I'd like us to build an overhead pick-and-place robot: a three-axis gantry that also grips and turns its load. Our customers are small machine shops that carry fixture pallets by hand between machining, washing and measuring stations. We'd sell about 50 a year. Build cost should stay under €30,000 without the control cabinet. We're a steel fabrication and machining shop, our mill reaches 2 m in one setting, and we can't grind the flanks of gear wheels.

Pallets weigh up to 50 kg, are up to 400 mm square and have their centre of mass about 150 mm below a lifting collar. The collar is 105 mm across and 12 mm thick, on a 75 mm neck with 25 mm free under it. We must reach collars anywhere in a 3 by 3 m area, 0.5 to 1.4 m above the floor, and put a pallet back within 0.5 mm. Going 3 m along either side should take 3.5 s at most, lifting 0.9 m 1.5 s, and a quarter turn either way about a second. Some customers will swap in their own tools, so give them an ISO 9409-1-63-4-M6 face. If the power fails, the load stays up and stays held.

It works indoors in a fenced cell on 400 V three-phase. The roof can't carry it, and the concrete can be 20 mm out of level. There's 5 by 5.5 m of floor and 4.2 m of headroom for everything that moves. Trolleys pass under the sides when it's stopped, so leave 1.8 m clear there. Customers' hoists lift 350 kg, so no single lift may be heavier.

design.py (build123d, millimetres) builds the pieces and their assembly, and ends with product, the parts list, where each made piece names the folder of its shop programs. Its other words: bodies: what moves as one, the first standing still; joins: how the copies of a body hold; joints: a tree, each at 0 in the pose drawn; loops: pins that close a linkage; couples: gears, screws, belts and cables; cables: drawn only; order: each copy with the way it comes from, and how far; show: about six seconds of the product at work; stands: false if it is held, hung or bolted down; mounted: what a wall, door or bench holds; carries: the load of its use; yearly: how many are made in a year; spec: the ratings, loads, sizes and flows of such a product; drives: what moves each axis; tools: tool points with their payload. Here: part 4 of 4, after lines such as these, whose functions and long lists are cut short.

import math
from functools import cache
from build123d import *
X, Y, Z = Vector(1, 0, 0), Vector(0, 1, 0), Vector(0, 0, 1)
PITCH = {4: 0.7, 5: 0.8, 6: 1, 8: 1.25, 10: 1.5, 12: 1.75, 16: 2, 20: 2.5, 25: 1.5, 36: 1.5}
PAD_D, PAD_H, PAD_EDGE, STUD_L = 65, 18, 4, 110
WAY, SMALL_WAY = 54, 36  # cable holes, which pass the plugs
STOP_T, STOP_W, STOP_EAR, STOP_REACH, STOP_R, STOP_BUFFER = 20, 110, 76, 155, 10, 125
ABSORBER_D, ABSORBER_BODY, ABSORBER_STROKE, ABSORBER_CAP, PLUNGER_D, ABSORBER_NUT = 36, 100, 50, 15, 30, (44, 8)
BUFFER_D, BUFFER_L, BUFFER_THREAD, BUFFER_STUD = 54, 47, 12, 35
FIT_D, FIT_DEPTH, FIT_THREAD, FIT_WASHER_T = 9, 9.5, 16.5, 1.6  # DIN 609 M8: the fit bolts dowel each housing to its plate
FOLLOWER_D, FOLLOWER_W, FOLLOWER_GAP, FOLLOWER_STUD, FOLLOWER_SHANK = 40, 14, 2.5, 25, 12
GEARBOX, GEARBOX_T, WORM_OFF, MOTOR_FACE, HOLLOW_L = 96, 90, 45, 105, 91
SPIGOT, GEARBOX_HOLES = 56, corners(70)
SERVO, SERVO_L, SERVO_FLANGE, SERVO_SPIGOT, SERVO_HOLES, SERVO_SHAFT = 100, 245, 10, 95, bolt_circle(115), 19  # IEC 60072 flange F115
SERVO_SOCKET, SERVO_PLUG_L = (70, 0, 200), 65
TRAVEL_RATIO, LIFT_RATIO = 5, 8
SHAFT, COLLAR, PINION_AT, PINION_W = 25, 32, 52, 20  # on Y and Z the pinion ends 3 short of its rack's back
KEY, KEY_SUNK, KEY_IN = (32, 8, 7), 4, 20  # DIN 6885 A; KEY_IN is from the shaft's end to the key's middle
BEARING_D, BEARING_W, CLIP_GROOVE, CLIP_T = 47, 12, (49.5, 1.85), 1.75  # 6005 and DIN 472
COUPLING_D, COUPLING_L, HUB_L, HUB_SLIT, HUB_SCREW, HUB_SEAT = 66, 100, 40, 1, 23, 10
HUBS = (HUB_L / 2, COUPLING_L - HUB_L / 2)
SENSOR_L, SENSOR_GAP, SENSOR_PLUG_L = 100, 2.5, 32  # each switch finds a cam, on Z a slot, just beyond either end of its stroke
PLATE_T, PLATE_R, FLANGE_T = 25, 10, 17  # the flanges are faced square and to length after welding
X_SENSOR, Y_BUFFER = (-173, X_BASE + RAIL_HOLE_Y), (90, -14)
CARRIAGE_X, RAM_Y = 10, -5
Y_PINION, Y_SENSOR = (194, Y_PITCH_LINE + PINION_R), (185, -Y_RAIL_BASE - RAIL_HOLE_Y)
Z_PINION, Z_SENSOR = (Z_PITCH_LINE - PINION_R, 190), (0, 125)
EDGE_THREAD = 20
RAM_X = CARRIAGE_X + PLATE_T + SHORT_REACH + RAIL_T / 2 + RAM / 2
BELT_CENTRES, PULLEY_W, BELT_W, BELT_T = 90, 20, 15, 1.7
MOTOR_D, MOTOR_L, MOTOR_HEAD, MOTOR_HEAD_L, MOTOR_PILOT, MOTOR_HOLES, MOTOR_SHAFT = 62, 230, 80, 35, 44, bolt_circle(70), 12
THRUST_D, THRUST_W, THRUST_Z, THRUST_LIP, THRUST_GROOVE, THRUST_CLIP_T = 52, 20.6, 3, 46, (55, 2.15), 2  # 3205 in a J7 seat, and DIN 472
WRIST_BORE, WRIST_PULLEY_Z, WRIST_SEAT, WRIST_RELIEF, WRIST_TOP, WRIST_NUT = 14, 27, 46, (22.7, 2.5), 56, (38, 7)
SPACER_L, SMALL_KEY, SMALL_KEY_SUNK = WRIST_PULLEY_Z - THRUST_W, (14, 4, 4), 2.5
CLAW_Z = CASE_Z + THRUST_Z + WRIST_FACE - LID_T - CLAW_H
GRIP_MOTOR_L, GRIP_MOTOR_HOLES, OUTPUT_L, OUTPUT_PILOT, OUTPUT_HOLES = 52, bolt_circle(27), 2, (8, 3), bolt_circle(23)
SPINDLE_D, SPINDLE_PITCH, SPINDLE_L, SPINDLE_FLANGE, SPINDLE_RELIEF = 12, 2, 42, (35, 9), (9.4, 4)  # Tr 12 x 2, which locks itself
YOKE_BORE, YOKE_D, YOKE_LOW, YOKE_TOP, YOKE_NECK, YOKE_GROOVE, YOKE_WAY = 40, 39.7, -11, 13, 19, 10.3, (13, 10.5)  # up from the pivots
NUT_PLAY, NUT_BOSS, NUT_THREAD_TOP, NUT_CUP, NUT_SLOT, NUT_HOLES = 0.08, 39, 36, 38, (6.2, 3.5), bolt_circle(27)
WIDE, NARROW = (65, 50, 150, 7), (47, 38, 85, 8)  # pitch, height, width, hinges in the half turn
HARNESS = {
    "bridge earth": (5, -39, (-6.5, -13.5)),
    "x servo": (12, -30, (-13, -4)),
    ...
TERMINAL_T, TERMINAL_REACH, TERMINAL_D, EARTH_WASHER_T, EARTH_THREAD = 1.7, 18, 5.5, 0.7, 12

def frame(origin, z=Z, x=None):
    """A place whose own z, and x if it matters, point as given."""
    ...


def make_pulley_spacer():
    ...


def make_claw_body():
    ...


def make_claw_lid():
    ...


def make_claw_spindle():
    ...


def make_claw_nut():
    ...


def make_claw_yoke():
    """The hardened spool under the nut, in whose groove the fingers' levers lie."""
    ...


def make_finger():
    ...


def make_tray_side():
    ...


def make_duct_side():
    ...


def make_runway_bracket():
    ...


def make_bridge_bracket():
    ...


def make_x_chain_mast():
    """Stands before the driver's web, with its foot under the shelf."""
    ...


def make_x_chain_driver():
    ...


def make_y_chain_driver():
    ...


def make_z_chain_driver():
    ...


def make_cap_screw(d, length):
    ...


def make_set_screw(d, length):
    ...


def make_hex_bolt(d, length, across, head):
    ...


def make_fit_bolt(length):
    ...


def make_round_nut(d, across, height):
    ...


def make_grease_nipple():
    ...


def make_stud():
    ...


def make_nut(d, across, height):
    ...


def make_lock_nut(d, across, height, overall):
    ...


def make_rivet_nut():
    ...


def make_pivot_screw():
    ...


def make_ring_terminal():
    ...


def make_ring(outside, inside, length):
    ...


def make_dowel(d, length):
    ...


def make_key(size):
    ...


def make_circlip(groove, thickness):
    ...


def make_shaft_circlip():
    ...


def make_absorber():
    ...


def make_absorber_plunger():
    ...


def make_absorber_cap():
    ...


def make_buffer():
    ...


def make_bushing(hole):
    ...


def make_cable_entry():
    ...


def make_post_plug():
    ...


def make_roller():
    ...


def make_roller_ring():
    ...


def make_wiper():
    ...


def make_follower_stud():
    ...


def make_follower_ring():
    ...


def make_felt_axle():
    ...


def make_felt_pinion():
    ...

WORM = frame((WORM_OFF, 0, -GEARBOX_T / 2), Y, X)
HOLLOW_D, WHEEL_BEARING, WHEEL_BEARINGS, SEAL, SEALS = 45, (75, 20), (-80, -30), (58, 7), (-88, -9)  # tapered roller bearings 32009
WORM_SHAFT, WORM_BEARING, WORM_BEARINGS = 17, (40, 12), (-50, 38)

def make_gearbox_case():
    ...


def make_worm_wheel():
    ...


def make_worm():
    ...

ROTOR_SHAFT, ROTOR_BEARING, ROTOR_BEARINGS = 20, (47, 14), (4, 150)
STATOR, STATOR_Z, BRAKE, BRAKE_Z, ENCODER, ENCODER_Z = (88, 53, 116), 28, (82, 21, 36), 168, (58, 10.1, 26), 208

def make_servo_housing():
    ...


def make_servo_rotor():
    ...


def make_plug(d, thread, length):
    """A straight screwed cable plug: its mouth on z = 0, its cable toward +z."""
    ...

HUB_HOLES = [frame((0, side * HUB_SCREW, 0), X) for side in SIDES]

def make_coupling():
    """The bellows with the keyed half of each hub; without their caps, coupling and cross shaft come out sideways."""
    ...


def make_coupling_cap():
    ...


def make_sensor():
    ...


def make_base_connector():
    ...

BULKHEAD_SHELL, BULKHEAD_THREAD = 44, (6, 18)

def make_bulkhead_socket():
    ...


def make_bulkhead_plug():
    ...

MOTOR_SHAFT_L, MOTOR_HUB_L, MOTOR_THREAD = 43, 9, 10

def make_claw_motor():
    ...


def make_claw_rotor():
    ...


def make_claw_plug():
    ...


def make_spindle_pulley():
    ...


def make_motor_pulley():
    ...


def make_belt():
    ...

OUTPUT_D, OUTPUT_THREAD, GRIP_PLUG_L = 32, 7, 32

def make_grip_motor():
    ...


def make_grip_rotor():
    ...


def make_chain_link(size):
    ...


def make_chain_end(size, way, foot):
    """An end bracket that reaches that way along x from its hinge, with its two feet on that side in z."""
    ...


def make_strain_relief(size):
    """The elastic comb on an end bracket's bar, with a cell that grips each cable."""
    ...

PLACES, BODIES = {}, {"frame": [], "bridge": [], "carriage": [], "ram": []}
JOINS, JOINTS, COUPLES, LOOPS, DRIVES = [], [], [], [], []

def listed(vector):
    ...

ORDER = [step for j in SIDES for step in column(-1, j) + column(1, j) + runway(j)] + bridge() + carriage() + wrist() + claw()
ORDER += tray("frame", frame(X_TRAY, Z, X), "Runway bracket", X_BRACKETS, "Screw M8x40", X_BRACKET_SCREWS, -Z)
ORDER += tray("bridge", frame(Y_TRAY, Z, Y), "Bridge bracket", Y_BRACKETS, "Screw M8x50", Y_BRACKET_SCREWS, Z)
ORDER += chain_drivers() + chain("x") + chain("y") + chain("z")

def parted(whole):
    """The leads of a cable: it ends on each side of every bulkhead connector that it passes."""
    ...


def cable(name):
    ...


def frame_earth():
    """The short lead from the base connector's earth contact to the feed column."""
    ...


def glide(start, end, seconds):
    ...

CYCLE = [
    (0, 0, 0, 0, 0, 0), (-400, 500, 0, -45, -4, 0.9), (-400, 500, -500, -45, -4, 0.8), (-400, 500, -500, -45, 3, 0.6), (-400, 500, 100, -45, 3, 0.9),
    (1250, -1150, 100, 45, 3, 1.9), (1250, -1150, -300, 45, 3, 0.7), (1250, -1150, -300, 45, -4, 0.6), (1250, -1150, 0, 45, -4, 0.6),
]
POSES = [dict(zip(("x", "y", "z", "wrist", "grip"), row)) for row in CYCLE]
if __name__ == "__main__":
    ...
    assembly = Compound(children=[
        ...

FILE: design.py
        *[place * make_claw_body() for place in PLACES["Claw body"]],  # Claw body
        *[place * make_claw_lid() for place in PLACES["Claw lid"]],  # Claw lid
        *[place * make_claw_spindle() for place in PLACES["Claw spindle"]],  # Claw spindle
        *[place * make_pulley_spacer() for place in PLACES["Pulley spacer"]],  # Pulley spacer
        *[place * make_claw_nut() for place in PLACES["Claw nut"]],  # Claw nut
        *[place * make_claw_yoke() for place in PLACES["Claw yoke"]],  # Claw yoke
        *[place * make_finger() for place in PLACES["Finger"]],  # Finger
        *[place * make_runway_bracket() for place in PLACES["Runway bracket"]],  # Runway bracket
        *[place * make_bridge_bracket() for place in PLACES["Bridge bracket"]],  # Bridge bracket
        *[place * make_tray_side() for place in PLACES["Tray side"]],  # Tray side
        *[place * make_duct_side() for place in PLACES["Duct side"]],  # Duct side
        *[place * make_x_chain_mast() for place in PLACES["X chain mast"]],  # X chain mast
        *[place * make_x_chain_driver() for place in PLACES["X chain driver"]],  # X chain driver
        *[place * make_y_chain_driver() for place in PLACES["Y chain driver"]],  # Y chain driver
        *[place * make_z_chain_driver() for place in PLACES["Z chain driver"]],  # Z chain driver
        *[place * make_servo_housing() for place in PLACES["Servo housing"]],  # Servo housing
        *[place * make_ring(*STATOR) for place in PLACES["Servo stator"]],  # Servo stator
        *[place * make_servo_rotor() for place in PLACES["Servo rotor"]],  # Servo rotor
        *[place * make_ring(ROTOR_BEARING[0], ROTOR_SHAFT, ROTOR_BEARING[1]) for place in PLACES["Servo bearing"]],  # Servo bearing
        *[place * make_ring(*BRAKE) for place in PLACES["Servo brake"]],  # Servo brake
        *[place * make_ring(*ENCODER) for place in PLACES["Servo encoder"]],  # Servo encoder
        *[place * make_plug(27, 23, SERVO_PLUG_L) for place in PLACES["Servo plug"]],  # Servo plug
        *[place * make_gearbox_case() for place in PLACES["Travel gearbox case"]],  # Travel gearbox case
        *[place * make_worm_wheel() for place in PLACES["Travel worm wheel"]],  # Travel worm wheel
        *[place * make_ring(WHEEL_BEARING[0], HOLLOW_D, WHEEL_BEARING[1]) for place in PLACES["Travel wheel bearing"]],  # Travel wheel bearing
        *[place * make_ring(SEAL[0], HOLLOW_D, SEAL[1]) for place in PLACES["Travel lip seal"]],  # Travel lip seal
        *[place * make_worm() for place in PLACES["Travel worm"]],  # Travel worm
        *[place * make_ring(WORM_BEARING[0], WORM_SHAFT, WORM_BEARING[1]) for place in PLACES["Travel worm bearing"]],  # Travel worm bearing
        *[place * make_gearbox_case() for place in PLACES["Lift gearbox case"]],  # Lift gearbox case
        *[place * make_worm_wheel() for place in PLACES["Lift worm wheel"]],  # Lift worm wheel
        *[place * make_ring(WHEEL_BEARING[0], HOLLOW_D, WHEEL_BEARING[1]) for place in PLACES["Lift wheel bearing"]],  # Lift wheel bearing
        *[place * make_ring(SEAL[0], HOLLOW_D, SEAL[1]) for place in PLACES["Lift lip seal"]],  # Lift lip seal
        *[place * make_worm() for place in PLACES["Lift worm"]],  # Lift worm
        *[place * make_ring(WORM_BEARING[0], WORM_SHAFT, WORM_BEARING[1]) for place in PLACES["Lift worm bearing"]],  # Lift worm bearing
        *[place * make_coupling() for place in PLACES["Coupling"]],  # Coupling
        *[place * make_coupling_cap() for place in PLACES["Coupling cap"]],  # Coupling cap
        *[place * make_roller() for place in PLACES["Roller"]],  # Roller
        *[place * make_roller_ring() for place in PLACES["Roller inner ring"]],  # Roller inner ring
        *[place * make_roller() for place in PLACES["Floating roller"]],  # Floating roller
        *[place * make_roller_ring() for place in PLACES["Floating roller inner ring"]],  # Floating roller inner ring
        *[place * make_follower_ring() for place in PLACES["Counter roller"]],  # Counter roller
        *[place * make_follower_stud() for place in PLACES["Counter roller stud"]],  # Counter roller stud
        *[place * make_wiper() for place in PLACES["Wiper"]],  # Wiper
        *[place * make_felt_pinion() for place in PLACES["Felt pinion"]],  # Felt pinion
        *[place * make_felt_axle() for place in PLACES["Felt pinion axle"]],  # Felt pinion axle
        *[place * make_buffer() for place in PLACES["Buffer"]],  # Buffer
        *[place * make_absorber() for place in PLACES["Shock absorber"]],  # Shock absorber
        *[place * make_absorber_plunger() for place in PLACES["Absorber plunger"]],  # Absorber plunger
        *[place * make_absorber_cap() for place in PLACES["Absorber cap"]],  # Absorber cap
        *[place * make_round_nut(ABSORBER_D, *ABSORBER_NUT) for place in PLACES["Absorber nut"]],  # Absorber nut
        *[place * make_ring(BEARING_D, 32.06, BEARING_W) for place in PLACES["Pinion bearing outer ring"]],  # Pinion bearing outer ring
        *[place * make_ring(32, SHAFT, BEARING_W) for place in PLACES["Pinion bearing inner ring"]],  # Pinion bearing inner ring
        *[place * make_circlip(CLIP_GROOVE[0], CLIP_T) for place in PLACES["Pinion circlip"]],  # Pinion circlip
        *[place * make_shaft_circlip() for place in PLACES["Shaft circlip"]],  # Shaft circlip
        *[place * make_ring(THRUST_D, 34.06, THRUST_W) for place in PLACES["Spindle bearing outer ring"]],  # Spindle bearing outer ring
        *[place * make_ring(34, SHAFT, THRUST_W) for place in PLACES["Spindle bearing inner ring"]],  # Spindle bearing inner ring
        *[place * make_circlip(THRUST_GROOVE[0], THRUST_CLIP_T) for place in PLACES["Spindle circlip"]],  # Spindle circlip
        *[place * make_key(KEY) for place in PLACES["Key"]],  # Key
        *[place * make_key(SMALL_KEY) for place in PLACES["Small key"]],  # Small key
        *[place * make_claw_motor() for place in PLACES["Claw motor"]],  # Claw motor
        *[place * make_claw_rotor() for place in PLACES["Claw rotor"]],  # Claw rotor
        *[place * make_claw_plug() for place in PLACES["Claw plug"]],  # Claw plug
        *[place * make_motor_pulley() for place in PLACES["Motor pulley"]],  # Motor pulley
        *[place * make_spindle_pulley() for place in PLACES["Spindle pulley"]],  # Spindle pulley
        *[place * make_belt() for place in PLACES["Belt"]],  # Belt
        *[place * make_grip_motor() for place in PLACES["Grip motor"]],  # Grip motor
        *[place * make_grip_rotor() for place in PLACES["Grip rotor"]],  # Grip rotor
        *[place * make_plug(11, 8, GRIP_PLUG_L) for place in PLACES["Grip plug"]],  # Grip plug
        *[place * make_grease_nipple() for place in PLACES["Grease nipple"]],  # Grease nipple
        *[place * make_chain_link(WIDE) for place in PLACES["Wide chain link"]],  # Wide chain link
        *[place * make_chain_end(WIDE, -1, -1) for place in PLACES["Wide chain fixed end"]],  # Wide chain fixed end
        *[place * make_chain_end(WIDE, 1, 1) for place in PLACES["Wide chain moving end"]],  # Wide chain moving end
        *[place * make_strain_relief(WIDE) for place in PLACES["Wide strain relief"]],  # Wide strain relief
        *[place * make_chain_link(NARROW) for place in PLACES["Narrow chain link"]],  # Narrow chain link
        *[place * make_chain_end(NARROW, -1, -1) for place in PLACES["Narrow chain fixed end"]],  # Narrow chain fixed end
        *[place * make_chain_end(NARROW, 1, -1) for place in PLACES["Narrow chain moving end"]],  # Narrow chain moving end
        *[place * make_strain_relief(NARROW) for place in PLACES["Narrow strain relief"]],  # Narrow strain relief
        *[place * make_base_connector() for place in PLACES["Base connector"]],  # Base connector
        *[place * make_bulkhead_socket() for place in PLACES["Bulkhead socket"]],  # Bulkhead socket
        *[place * make_bulkhead_plug() for place in PLACES["Bulkhead plug"]],  # Bulkhead plug
        *[place * make_ring_terminal() for place in PLACES["Earth terminal"]],  # Earth terminal
        *[place * make_ring(11, 6.4, EARTH_WASHER_T) for place in PLACES["Earth washer"]],  # Earth washer
        *[place * make_sensor() for place in PLACES["Reference switch"]],  # Reference switch
        *[place * make_nut(12, 17, 4) for place in PLACES["Switch nut"]],  # Switch nut
        *[place * make_plug(15, 12, SENSOR_PLUG_L) for place in PLACES["Switch plug"]],  # Switch plug
        *[place * make_cable_entry() for place in PLACES["Cable entry grommet"]],  # Cable entry grommet
        *[place * make_bushing(WAY) for place in PLACES["Cable bushing"]],  # Cable bushing
        *[place * make_bushing(SMALL_WAY) for place in PLACES["Small bushing"]],  # Small bushing
        *[place * make_post_plug() for place in PLACES["Post plug"]],  # Post plug
        *[place * make_stud() for place in PLACES["Levelling stud"]],  # Levelling stud
        *[place * make_nut(20, 30, 18) for place in PLACES["Levelling nut"]],  # Levelling nut
        *[place * make_ring(37, 21, 3) for place in PLACES["Levelling washer"]],  # Levelling washer
        *[place * make_hex_bolt(16, 35, 24, 10) for place in PLACES["Head bolt"]],  # Head bolt
        *[place * make_ring(30, 17, 3) for place in PLACES["Head washer"]],  # Head washer
        *[place * make_lock_nut(6, 10, 5.2, 7) for place in PLACES["Chain nut"]],  # Chain nut
        *[place * make_round_nut(SHAFT, *WRIST_NUT) for place in PLACES["Spindle nut"]],  # Spindle nut
        *[place * make_lock_nut(5, 8, 4.7, 6.2) for place in PLACES["Pivot nut"]],  # Pivot nut
        *[place * make_ring(10, 5.3, 2) for place in PLACES["Pivot washer"]],  # Pivot washer
        *[place * make_pivot_screw() for place in PLACES["Pivot screw"]],  # Pivot screw
        *[place * make_rivet_nut() for place in PLACES["Rivet nut"]],  # Rivet nut
        *[place * make_nut(12, 18, 10.8) for place in PLACES["Buffer nut"]],  # Buffer nut
        *[place * make_hex_bolt(8, 40, 13, 5.3) for place in PLACES["Gearbox bolt"]],  # Gearbox bolt
        *[place * make_fit_bolt(80) for place in PLACES["Fit bolt M8x80"]],  # Fit bolt M8x80
        *[place * make_fit_bolt(90) for place in PLACES["Fit bolt M8x90"]],  # Fit bolt M8x90
        *[place * make_fit_bolt(100) for place in PLACES["Fit bolt M8x100"]],  # Fit bolt M8x100
        *[place * make_ring(15, FIT_D + 0.1, FIT_WASHER_T) for place in PLACES["Fit washer"]],  # Fit washer
        *[place * make_nut(8, 13, 6.8) for place in PLACES["Fit bolt nut"]],  # Fit bolt nut
        *[place * make_ring(16, 8.4, 1.6) for place in PLACES["Washer M8"]],  # Washer M8
        *[place * make_ring(20, 10.5, 2) for place in PLACES["Washer M10"]],  # Washer M10
        *[place * make_dowel(8, 30) for place in PLACES["Bridge dowel"]],  # Bridge dowel
        *[place * make_dowel(6, 20) for place in PLACES["Dowel 6x20"]],  # Dowel 6x20
        *[place * make_dowel(6, 24) for place in PLACES["Guide pin"]],  # Guide pin
        *[place * make_set_screw(6, 16) for place in PLACES["Eccentric set screw"]],  # Eccentric set screw
        *[place * make_set_screw(4, 5) for place in PLACES["Pulley set screw"]],  # Pulley set screw
        *[place * make_cap_screw(8, 25) for place in PLACES["Rail screw"]],  # Rail screw
        *[place * make_cap_screw(4, 20) for place in PLACES["Wiper screw"]],  # Wiper screw
        *[place * make_cap_screw(5, 12) for place in PLACES["Connector screw"]],  # Connector screw
        *[place * make_cap_screw(6, 18) for place in PLACES["Chain screw"]],  # Chain screw
        *[place * make_cap_screw(10, 25) for place in PLACES["Stop plate screw"]],  # Stop plate screw
        *[place * make_cap_screw(10, 30) for place in PLACES["Pinion screw"]],  # Pinion screw
        *[place * make_cap_screw(10, 40) for place in PLACES["Keeper screw"]],  # Keeper screw
        *[place * make_cap_screw(10, 140) for place in PLACES["Ram stop screw"]],  # Ram stop screw
        *[place * make_cap_screw(12, 40) for place in PLACES["End plate screw"]],  # End plate screw
        *[place * make_cap_screw(4, 10) for place in PLACES["Screw M4x10"]],  # Screw M4x10
        *[place * make_cap_screw(5, 16) for place in PLACES["Screw M5x16"]],  # Screw M5x16
        *[place * make_cap_screw(5, 20) for place in PLACES["Screw M5x20"]],  # Screw M5x20
        *[place * make_cap_screw(5, 25) for place in PLACES["Screw M5x25"]],  # Screw M5x25
        *[place * make_cap_screw(6, 10) for place in PLACES["Screw M6x10"]],  # Screw M6x10
        *[place * make_cap_screw(6, 12) for place in PLACES["Screw M6x12"]],  # Screw M6x12
        *[place * make_cap_screw(6, 20) for place in PLACES["Screw M6x20"]],  # Screw M6x20
        *[place * make_cap_screw(6, 40) for place in PLACES["Screw M6x40"]],  # Screw M6x40
        *[place * make_cap_screw(6, 80) for place in PLACES["Screw M6x80"]],  # Screw M6x80
        *[place * make_cap_screw(6, 100) for place in PLACES["Screw M6x100"]],  # Screw M6x100
        *[place * make_cap_screw(6, 110) for place in PLACES["Screw M6x110"]],  # Screw M6x110
        *[place * make_cap_screw(8, 20) for place in PLACES["Screw M8x20"]],  # Screw M8x20
        *[place * make_cap_screw(8, 25) for place in PLACES["Screw M8x25"]],  # Screw M8x25
        *[place * make_cap_screw(8, 30) for place in PLACES["Screw M8x30"]],  # Screw M8x30
        *[place * make_cap_screw(8, 35) for place in PLACES["Screw M8x35"]],  # Screw M8x35
        *[place * make_cap_screw(8, 40) for place in PLACES["Screw M8x40"]],  # Screw M8x40
        *[place * make_cap_screw(8, 50) for place in PLACES["Screw M8x50"]],  # Screw M8x50
        *[place * make_cap_screw(8, 60) for place in PLACES["Screw M8x60"]],  # Screw M8x60
    ])


def made(folder, material, finish, **more):
    return {"folder": folder, "material": material, "finish": finish, **more}


def bought(name, material, finish, grams, **more):
    return {"bought": name, "material": material, "finish": finish, "grams": grams, **more}


def thread(d, z0, z1, male=False, pitch=None, place=Pos()):
    return {"male": male, "d": d, "pitch": pitch or PITCH[d], "from": listed((place * Pos(0, 0, z0)).position), "to": listed((place * Pos(0, 0, z1)).position)}


def fit_bolt(length, grams):
    return bought(f"hexagon fit bolt M8 x {length}, shank 9 k6, 8.8", "steel", "zinc steel", grams, threads=[thread(8, FIT_THREAD - length, -length, True)])


S235, S355, C45, FREE_CUTTING = "mild steel S235", "structural steel S355", "steel C45", "free-cutting steel 11SMnPb30"
ALUMINIUM, GALVANISED, BEARING_STEEL, ALLOY_STEEL = "aluminium 6061-T6", "galvanised steel DX51D", "bearing steel 100Cr6", "alloy steel 42CrMo4"
CASE_STEEL = "case-hardening steel 16MnCr5"
BLUE, LIGHT_BLUE, GREY, DARK = "#22326b paint", "#34478a paint", "#c6c8ca paint", "dark grey paint"
ANODISED, RAIL_STEEL = "anodised aluminium", "light grey steel"
SERVO_NAME = "AC servo motor, 100 flange, 400 V 5.5 A, 6 N m, 4500 rpm, with 24 V brake 9 N m and multi-turn absolute encoder"
TRAVEL_GEARBOX, LIFT_GEARBOX = (f"low-backlash worm gearbox {ratio}:1, centre distance 45, hollow shaft 30 in tapered roller bearings" for ratio in (TRAVEL_RATIO, LIFT_RATIO))
CLAW_MOTOR_NAME = "brushless servo gear motor 48 V 200 W, planetary 16:1, 9 N m, 190 rpm, with brake and multi-turn absolute encoder"
GRIP_MOTOR_NAME = "flat servo actuator 50 x 52, 48 V 140 W short-time, planetary 10:1, 3.5 N m, 375 rpm, crossed-roller output for 12 kN thrust, driver and multi-turn absolute encoder"
ABSORBER_NAME = "hydraulic safety shock absorber M36 x 1.5, stroke 50, 600 J"
ROLLER_NAME = "V track roller 12 x 42 x 24, full needles between two needle thrust bearings, sealed, static 18 kN radial and 8 kN axial"
FLOATING_NAME = "V track roller 12 x 42 x 24, full needles, 2 mm float each way, sealed, static 18 kN radial"
GEARBOX_THREADS = [thread(8, 0, -EDGE_THREAD, place=Pos(*at)) for at in GEARBOX_HOLES] + [thread(8, MOTOR_FACE, MOTOR_FACE - 12, place=WORM * Pos(*at)) for at in SERVO_HOLES]
THRUST_NAME = "double-row angular contact ball bearing 3205, 25 x 52 x 20.6, sealed"
WIDE_ENDS, NARROW_ENDS = (f"energy chain end link {width} x {height}, with bushed feet and strain relief" for _, height, width, _ in (WIDE, NARROW))
FOLLOWER_NAME, FELT_NAME = "stud track roller 40 x 14, stud M12 x 1.5", "oiled felt pinion, module 2, 18 teeth, on its axle"

product = {
    "name": "Three-axis area gantry robot",
    "yearly": 50,
    "pieces": {
        "Floor pad": made("floor_pad", S235, "zinc steel", threads=[thread(20, 0, PAD_H)]),
        "Base plate": made("base_plate", S235, BLUE),
        "Column": made("column", S355, BLUE),
        "Feed column": made("feed_column", S355, BLUE),
        "Head plate": made("head_plate", S235, GREY),
        "Seat plate": made("seat_plate", S235, GREY),
        "Runway": made("runway", S355, GREY),
        "Feed runway": made("feed_runway", S355, GREY),
        "Runway cap": made("runway_cap", S235, GREY),
        "Runway strip": made("runway_strip", S235, GREY),

        "Stop plate": made("stop_plate", S355, GREY, threads=[thread(ABSORBER_D, 0, STOP_T, place=Pos(STOP_BUFFER, 0))]),
        "Toothed rail": made("toothed_rail", C45, RAIL_STEEL),
        "Plain rail": made("plain_rail", C45, RAIL_STEEL),
        "Rack": made("rack", C45, RAIL_STEEL),
        "Plain ram rail": made("plain_ram_rail", C45, RAIL_STEEL),
        "Toothed ram rail": made("toothed_ram_rail", C45, RAIL_STEEL),
        "Limit cam": made("limit_cam", S235, "zinc steel"),
        "Bridge beam": made("bridge_beam", S355, GREY),
        "Bridge flange": made("bridge_flange", S235, GREY),
        "Bridge strip": made("bridge_strip", S235, GREY),
        "Gearbox lug": made("gearbox_lug", S235, GREY),
        "End plate": made("end_plate", ALUMINIUM, ANODISED,
                          threads=[thread(12, 0, PLATE_T, pitch=1, place=Pos(*X_SENSOR)), thread(ABSORBER_D, 0, PLATE_T, place=Pos(*Y_BUFFER))]),
        "Keeper": made("keeper", S235, "blackened steel"),
        "Centre shaft": made("centre_shaft", C45, "bright steel"),
        "Cross tube": made("cross_tube", S355, GREY),
        "Shaft stub": made("shaft_stub", S355, GREY),
        "Bearing housing": made("bearing_housing", ALUMINIUM, ANODISED),
        "Shaft sleeve": made("shaft_sleeve", FREE_CUTTING, "blackened steel"),
        "Bearing spacer": made("bearing_spacer", FREE_CUTTING, "blackened steel"),
        "Bridge pinion shaft": made("bridge_pinion_shaft", CASE_STEEL, "bright steel"),
        "Pinion shaft": made("pinion_shaft", CASE_STEEL, "bright steel"),
        "Pinion washer": made("pinion_washer", FREE_CUTTING, "blackened steel"),
        "X roller housing": made("short_roller_housing", ALUMINIUM, GREY),
        "Y roller housing": made("long_roller_housing", ALUMINIUM, LIGHT_BLUE),
        "Z roller housing": made("short_roller_housing", ALUMINIUM, LIGHT_BLUE),
        "Eccentric pin": made("eccentric_pin", ALLOY_STEEL, "bright steel"),
        "Carriage plate": made("carriage_plate", ALUMINIUM, ANODISED, threads=[thread(12, 0, PLATE_T, pitch=1, place=Pos(*at)) for at in (Y_SENSOR, Z_SENSOR)]),
        "Ram stop": made("ram_stop", ALUMINIUM, ANODISED),
        "Post": made("post", S235, GREY),
        "Post foot": made("post_foot", S235, GREY),
        "Post leg": made("post_leg", S235, GREY),
        "Ram": made("ram", "aluminium 6063-T6", ANODISED),
        "Ram cap": made("ram_cap", ALUMINIUM, ANODISED),
        "Tool plate": made("tool_plate", ALUMINIUM, ANODISED),
        "Belt case": made("belt_case", ALUMINIUM, ANODISED),
        "Belt cover": made("belt_cover", ALUMINIUM, ANODISED),
        "Wrist shaft": made("wrist_shaft", C45, "bright steel", threads=[thread(SHAFT, WRIST_SEAT + WRIST_RELIEF[1], WRIST_TOP, True)]),
        "Claw body": made("claw_body", ALUMINIUM, LIGHT_BLUE),
        "Claw lid": made("claw_lid", ALUMINIUM, LIGHT_BLUE),
        "Claw spindle": made("claw_spindle", ALLOY_STEEL, "bright steel", threads=[thread(SPINDLE_D, -SPINDLE_FLANGE[1] - SPINDLE_RELIEF[1], -SPINDLE_L, True, SPINDLE_PITCH)]),
        "Pulley spacer": made("pulley_spacer", FREE_CUTTING, "blackened steel"),
        "Claw nut": made("claw_nut", "phosphor bronze", "bronze", threads=[thread(SPINDLE_D, YOKE_TOP, NUT_THREAD_TOP, pitch=SPINDLE_PITCH)]),
        "Claw yoke": made("claw_yoke", ALLOY_STEEL, "blackened steel"),
        "Finger": made("finger", ALLOY_STEEL, "blackened steel"),
        "Runway bracket": made("runway_bracket", ALUMINIUM, ANODISED),
        "Bridge bracket": made("bridge_bracket", ALUMINIUM, ANODISED),
        "Tray side": made("tray_side", GALVANISED, "zinc steel"),
        "Duct side": made("duct_side", GALVANISED, "zinc steel"),
        "X chain mast": made("x_chain_mast", S235, GREY),
        "X chain driver": made("x_chain_driver", S355, GREY),
        "Y chain driver": made("y_chain_driver", S355, GREY),
        "Z chain driver": made("z_chain_driver", S235, GREY),
        "Servo housing": bought(SERVO_NAME, "aluminium", "black paint", 1900, threads=[thread(23, SERVO_SOCKET[2], SERVO_SOCKET[2] - 15, True, 1, Pos(SERVO_SOCKET[0], 0))]),
        "Servo stator": bought(SERVO_NAME, "steel", "copper", 2700),
        "Servo rotor": bought(SERVO_NAME, "steel", "bright steel", 1800),
        "Servo bearing": bought(SERVO_NAME, "steel", "bright steel", 105),
        "Servo brake": bought(SERVO_NAME, "steel", "blackened steel", 750),
        "Servo encoder": bought(SERVO_NAME, "aluminium", "green plastic", 90),
        "Servo plug": bought("hybrid cable plug M23, keyed, 630 V 30 A", "zinc", "nickel", 110, threads=[thread(23, 0, 16, pitch=1)]),
        "Travel gearbox case": bought(TRAVEL_GEARBOX, "aluminium", DARK, 1900, threads=GEARBOX_THREADS),
        "Travel worm wheel": bought(TRAVEL_GEARBOX, "phosphor bronze", "bronze", 1000),
        "Travel wheel bearing": bought(TRAVEL_GEARBOX, "steel", "bright steel", 110),
        "Travel lip seal": bought(TRAVEL_GEARBOX, "rubber NBR", "black rubber", 9),
        "Travel worm": bought(TRAVEL_GEARBOX, "steel", "bright steel", 520),
        "Travel worm bearing": bought(TRAVEL_GEARBOX, "steel", "bright steel", 65),
        "Lift gearbox case": bought(LIFT_GEARBOX, "aluminium", DARK, 1900, threads=GEARBOX_THREADS),
        "Lift worm wheel": bought(LIFT_GEARBOX, "phosphor bronze", "bronze", 1000),
        "Lift wheel bearing": bought(LIFT_GEARBOX, "steel", "bright steel", 110),
        "Lift lip seal": bought(LIFT_GEARBOX, "rubber NBR", "black rubber", 9),
        "Lift worm": bought(LIFT_GEARBOX, "steel", "bright steel", 520),
        "Lift worm bearing": bought(LIFT_GEARBOX, "steel", "bright steel", 65),
        "Coupling": bought("bellows coupling 60 N m with split clamping hubs, bores 25 with keyways", "aluminium", "aluminium", 420,
                           threads=[thread(8, HUB_SLIT / 2, 19, place=Pos(0, 0, z) * hole) for z in HUBS for hole in HUB_HOLES]),
        "Coupling cap": bought("hub clamp cap, bore 25, sold with its coupling", "aluminium", "aluminium", 135),
        "Roller": bought(ROLLER_NAME, BEARING_STEEL, "bright steel", 110),
        "Roller inner ring": bought(ROLLER_NAME, BEARING_STEEL, "bright steel", 36),
        "Floating roller": bought(FLOATING_NAME, BEARING_STEEL, "bright steel", 110),
        "Floating roller inner ring": bought(FLOATING_NAME, BEARING_STEEL, "bright steel", 36),
        "Counter roller": bought(FOLLOWER_NAME, BEARING_STEEL, "bright steel", 105),
        "Counter roller stud": bought(FOLLOWER_NAME, BEARING_STEEL, "bright steel", 50, threads=[thread(12, -FOLLOWER_SHANK, -FOLLOWER_STUD, True, 1.5)]),
        "Wiper": bought("wiper for a 20 mm V rail, with an oiled felt that floats 2 mm each way", "PA6", "grey plastic", 10),
        "Felt pinion": bought(FELT_NAME, "felt", "grey felt", 8),
        "Felt pinion axle": bought(FELT_NAME, "steel", "zinc steel", 50, threads=[thread(8, 0, -14, True)]),
        "Buffer": bought("elastomer profile damper 54 x 47, stroke 22, 300 J, steel stud M12 x 35", "TPE", "dark grey rubber", 120, threads=[thread(BUFFER_THREAD, 0, -BUFFER_STUD, True)]),
        "Shock absorber": bought(ABSORBER_NAME, "steel", "zinc steel", 380, threads=[thread(ABSORBER_D, 0, ABSORBER_BODY, True)]),
        "Absorber plunger": bought(ABSORBER_NAME, "steel", "bright steel", 260),
        "Absorber cap": bought(ABSORBER_NAME, "TPU", "dark grey rubber", 18),
        "Absorber nut": bought("slotted lock ring M36 x 1.5, 44 across", "steel", "zinc steel", 30, threads=[thread(ABSORBER_D, 0, ABSORBER_NUT[1])]),
        "Pinion bearing outer ring": {"bought": "BEARING 6005"},
        "Pinion bearing inner ring": {"bought": "BEARING 6005"},
        "Pinion circlip": bought("bore circlip DIN 472 47 x 1.75", "spring steel", "blackened steel", 6.5, flexible=True),
        "Shaft circlip": bought("shaft circlip DIN 471 25 x 1.2", "spring steel", "blackened steel", 1.9, flexible=True),
        "Spindle bearing outer ring": bought(THRUST_NAME, BEARING_STEEL, "bright steel", 120),
        "Spindle bearing inner ring": bought(THRUST_NAME, BEARING_STEEL, "bright steel", 60),
        "Spindle circlip": bought("bore circlip DIN 472 52 x 2", "spring steel", "blackened steel", 8.2, flexible=True),
        "Key": bought("parallel key DIN6885 A 8 x 7 x 32", C45, "bright steel", 13),
        "Small key": bought("parallel key DIN6885 A 4 x 4 x 14", C45, "bright steel", 1.7),
        "Claw motor": bought(CLAW_MOTOR_NAME, "aluminium", "black paint", 1700,
                             threads=[thread(12, MOTOR_L, MOTOR_L + 9, True, 1), *(thread(5, 0, MOTOR_THREAD, place=Pos(*at)) for at in MOTOR_HOLES)]),
        "Claw rotor": bought(CLAW_MOTOR_NAME, "steel", "bright steel", 550),
        "Claw plug": bought("angled hybrid cable plug M12, keyed, 63 V 12 A", "PA6", "black plastic", 20, threads=[thread(12, 0, 9, pitch=1)]),
        "Motor pulley": bought("timing pulley HTD 5M, 24 teeth, no flanges, bore 12, keyway", "aluminium", "aluminium", 55,
                               threads=[thread(4, 8, 13.5, place=frame((0, 0, PULLEY_W + MOTOR_HUB_L / 2), X))]),
        "Spindle pulley": bought("timing pulley HTD 5M, 32 teeth, flanged, bore 25, keyway", "aluminium", "aluminium", 72),
        "Belt": bought("timing belt HTD 5M, 15 wide, endless, 320 long", "rubber CR", "black rubber", 17),
        "Grip motor": bought(GRIP_MOTOR_NAME, "aluminium", "black paint", 190, threads=[
            thread(8, GRIP_MOTOR_L, GRIP_MOTOR_L + GRIP_PLUG_L / 4, True, 1), *(thread(5, GRIP_MOTOR_L, GRIP_MOTOR_L - MOTOR_THREAD, place=Pos(*at)) for at in GRIP_MOTOR_HOLES)]),
        "Grip rotor": bought(GRIP_MOTOR_NAME, "steel", "bright steel", 170, threads=[thread(4, -OUTPUT_L, OUTPUT_THREAD - OUTPUT_L, place=Pos(*at)) for at in OUTPUT_HOLES]),
        "Grip plug": bought("circular cable plug M8, power and bus, keyed, 60 V 6 A", "PA6", "black plastic", 5, threads=[thread(8, 0, GRIP_PLUG_L / 4, pitch=1)]),
        "Grease nipple": bought("cone-type lubricating nipple, straight, M6 x 1", "steel", "zinc steel", 3.1, threads=[thread(6, -5.5, 0, True)]),
        "Wide chain link": bought("energy chain link 150 x 50, pitch 65", "PA6-GF30", "black plastic", 100),
        "Wide chain fixed end": bought(WIDE_ENDS, "PA6-GF30", "black plastic", 60),
        "Wide chain moving end": bought(WIDE_ENDS, "PA6-GF30", "black plastic", 65),
        "Wide strain relief": bought(WIDE_ENDS, "TPE", "black rubber", 32),
        "Narrow chain link": bought("energy chain link 85 x 38, pitch 47", "PA6-GF30", "black plastic", 48),
        "Narrow chain fixed end": bought(NARROW_ENDS, "PA6-GF30", "black plastic", 45),
        "Narrow chain moving end": bought(NARROW_ENDS, "PA6-GF30", "black plastic", 48),
        "Narrow strain relief": bought(NARROW_ENDS, "TPE", "black rubber", 14),
        "Base connector": bought("heavy-duty modular connector, five keyed modules and earth contact, 690 V 40 A", "aluminium", "grey paint", 450),
        "Bulkhead socket": bought("flanged circular hybrid socket M44, keyed, power, signal and earth contacts, 630 V 25 A", "aluminium", "nickel", 110,
                                  threads=[thread(BULKHEAD_SHELL, *BULKHEAD_THREAD, True, 1.5)]),
        "Bulkhead plug": bought("circular hybrid plug M44, keyed, with cable grip, 630 V 25 A", "aluminium", "nickel", 70, threads=[thread(BULKHEAD_SHELL, *BULKHEAD_THREAD, pitch=1.5)]),
        "Earth terminal": bought("bare ring terminal 6 mm2, M6", "copper", "tin", 2.1),
        "Earth washer": bought("serrated lock washer DIN 6798 A 6.4", "spring steel", "zinc steel", 0.35),
        "Reference switch": bought("inductive safety switch M12 x 1, two antivalent channels, 24 V 20 mA, flush, range 4 on steel and aluminium", "brass", "nickel", 45, threads=[thread(12, 0, SENSOR_L, True, 1)]),
        "Switch nut": bought("sensor lock nut M12x1, 17 across flats", "brass", "nickel", 4.5, threads=[thread(12, 0, 4, pitch=1)]),
        "Switch plug": bought("circular cable plug M12 A, 4 pins, 250 V 4 A", "PA6", "black plastic", 10, threads=[thread(12, 0, SENSOR_PLUG_L / 4, pitch=1)]),
        "Cable entry grommet": bought("split cable entry grommet with strain relief, ten cables, for a 54 hole", "TPE", "black rubber", 18),
        "Cable bushing": bought("push-in cable bushing for a 54 hole", "PA6", "black plastic", 4),
        "Small bushing": bought("push-in cable bushing for a 36 hole", "PA6", "black plastic", 2.5),
        "Post plug": bought("tube plug 60 x 60", "LDPE", "light grey plastic", 19),
        "Levelling stud": bought("bonded anchor rod M20", "steel", "zinc steel", 230, threads=[thread(20, 0, -STUD_L, True)]),
        "Levelling nut": {"bought": "ISO4032 M20"},
        "Levelling washer": {"bought": "ISO7089 M20"},
        "Head bolt": {"bought": "ISO4017 M16x35"},
        "Head washer": {"bought": "ISO7089 M16"},
        "Chain nut": {"bought": "ISO7040 M6"},
        "Spindle nut": bought("self-locking slotted bearing nut M25 x 1.5, 38 across", "steel", "zinc steel", 30, threads=[thread(SHAFT, 0, WRIST_NUT[1])]),
        "Pivot nut": {"bought": "ISO7040 M5"},
        "Pivot washer": bought("spacer washer 5.3 x 10 x 2", "steel", "zinc steel", 0.9),
        "Pivot screw": bought("shoulder screw 6 x 30, M5, ISO 7379, 12.9", "alloy steel 12.9", "blackened steel", 10.4, threads=[thread(5, -2.4, -9.5, True)]),
        "Rivet nut": bought("blind rivet nut M8, flat head, sheet 3-5.5, steel", "steel", "zinc steel", 7.3, threads=[thread(8, -11, -19)]),
        "Buffer nut": {"bought": "ISO4032 M12"},
        "Gearbox bolt": {"bought": "ISO4017 M8x40"},
        "Fit bolt M8x80": fit_bolt(80, 44),
        "Fit bolt M8x90": fit_bolt(90, 49),
        "Fit bolt M8x100": fit_bolt(100, 54),
        "Fit washer": bought("hardened washer 9.1 x 15 x 1.6", "spring steel", "bright steel", 1.4),
        "Fit bolt nut": {"bought": "ISO4032 M8"},
        "Washer M8": {"bought": "ISO7089 M8"},
        "Washer M10": {"bought": "ISO7089 M10"},
        "Bridge dowel": {"bought": "ISO2338 8x30"},
        "Dowel 6x20": {"bought": "ISO2338 6x20"},
        "Guide pin": {"bought": "ISO2338 6x24"},
        "Eccentric set screw": {"bought": "ISO4026 M6x16"},
        "Pulley set screw": {"bought": "ISO4026 M4x5"},
        "Rail screw": {"bought": "ISO4762 M8x25", "finish": "zinc steel"},
        "Wiper screw": {"bought": "ISO4762 M4x20", "finish": "zinc steel"},
        "Connector screw": {"bought": "ISO4762 M5x12", "finish": "zinc steel"},
        "Chain screw": {"bought": "ISO4762 M6x18", "finish": "zinc steel"},
        "Stop plate screw": {"bought": "ISO4762 M10x25", "finish": "zinc steel"},
        "Pinion screw": {"bought": "ISO4762 M10x30", "finish": "zinc steel"},
        "Keeper screw": {"bought": "ISO4762 M10x40", "finish": "zinc steel"},
        "Ram stop screw": {"bought": "ISO4762 M10x140", "finish": "zinc steel"},
        "End plate screw": {"bought": "ISO4762 M12x40", "finish": "zinc steel"},
        "Screw M4x10": {"bought": "ISO4762 M4x10", "finish": "zinc steel"},
        "Screw M5x16": {"bought": "ISO4762 M5x16", "finish": "zinc steel"},
        "Screw M5x20": {"bought": "ISO4762 M5x20", "finish": "zinc steel"},
        "Screw M5x25": {"bought": "ISO4762 M5x25", "finish": "zinc steel"},
        "Screw M6x10": {"bought": "ISO4762 M6x10", "finish": "zinc steel"},
        "Screw M6x12": {"bought": "ISO4762 M6x12", "finish": "zinc steel"},
        "Screw M6x20": {"bought": "ISO4762 M6x20", "finish": "zinc steel"},
        "Screw M6x40": {"bought": "ISO4762 M6x40", "finish": "zinc steel"},
        "Screw M6x80": {"bought": "ISO4762 M6x80", "finish": "zinc steel"},
        "Screw M6x100": {"bought": "ISO4762 M6x100", "finish": "zinc steel"},
        "Screw M6x110": {"bought": "ISO4762 M6x110", "finish": "zinc steel"},
        "Screw M8x20": {"bought": "ISO4762 M8x20", "finish": "zinc steel"},
        "Screw M8x25": {"bought": "ISO4762 M8x25", "finish": "zinc steel"},
        "Screw M8x30": {"bought": "ISO4762 M8x30", "finish": "zinc steel"},
        "Screw M8x35": {"bought": "ISO4762 M8x35", "finish": "zinc steel"},
        "Screw M8x40": {"bought": "ISO4762 M8x40", "finish": "zinc steel"},
        "Screw M8x50": {"bought": "ISO4762 M8x50", "finish": "zinc steel"},
        "Screw M8x60": {"bought": "ISO4762 M8x60", "finish": "zinc steel"},
    },
    "bodies": BODIES,
    "joins": JOINS,
    "joints": JOINTS,
    "couples": COUPLES,
    "loops": LOOPS,
    "drives": DRIVES,
    "tools": [{"on": "Claw body-1", "at": [RAM_X, RAM_Y, CLAW_Z - 90], "payload_kg": 50}],
    # The gantry works in a fenced cell, so racks and shafts run open. Its cabinet stands apart and plugs into the base connector.
    # Stop buttons, door switches and the three limit switches work a two-channel safety relay, which stops the drives, takes their
    # torque away and drops the brakes. The drives watch the strokes by their absolute encoders; each switch trips 10 beyond either end
    # of its stroke, and its axis is referenced on the one at the minus end. Two shock absorbers stop the loaded bridge from full speed
    # and thrust, one the carriage, and a profile damper the ram.
    # The leads in column, runway and bridge are fixed wiring between sockets; those in the chains, which wear, are plugged at both ends.
    # 400 V three-phase, from the mains by an isolator and a 16 A breaker: three servo drives of 6 A, 18 A peak. Each feeds its motor
    #     (X, Y, Z) by one 12 mm hybrid cable: 3 x 1.5 mm2 and earth, a pair for the brake and a screened pair for the encoder, which
    #     also reports the winding's temperature.
    # 48 V, 15 A, from a fused safety power supply: the wrist's drive of 5 A, 7.5 A peak, by the 8 mm hybrid cable with its brake and
    #     encoder pairs; and the claw's actuator of 4 A, 6 A peak, by a 5 mm torsion-proof lead with a bus pair.
    # 24 V, 5 A, from a fused safety power supply: four brake outputs of 0.8 A, and three safety inputs for the switches, each by
    #     a 5 mm lead with plus, minus and two opposite signals. X and Y trip when metal comes and Z when it goes, so Z's two are swapped.
    # Earth: 6 mm2 from the base connector to the feed column, to the bridge and to the carriage. The ram carries only 48 V.
    "cables": [*(lead for name in HARNESS for lead in parted(cable(name))), frame_earth()],
    "order": ORDER,
    "show": [step for start, end, row in zip(POSES, POSES[1:], CYCLE[1:]) for step in glide(start, end, row[-1])],
    "carries": [{"on": [f"Finger-{k}" for k in range(1, 5)], "newtons": 500}],
    "stands": False,
    # Each stud is an anchor that goes on 170 into the concrete; it is drawn only down to the floor
    "mounted": [f"{piece}-{k + 1}" for piece in ("Floor pad", "Levelling stud") for k in range(len(PLACES[piece]))],
    "spec": {"grams": 1280000, "volts": 400},
}
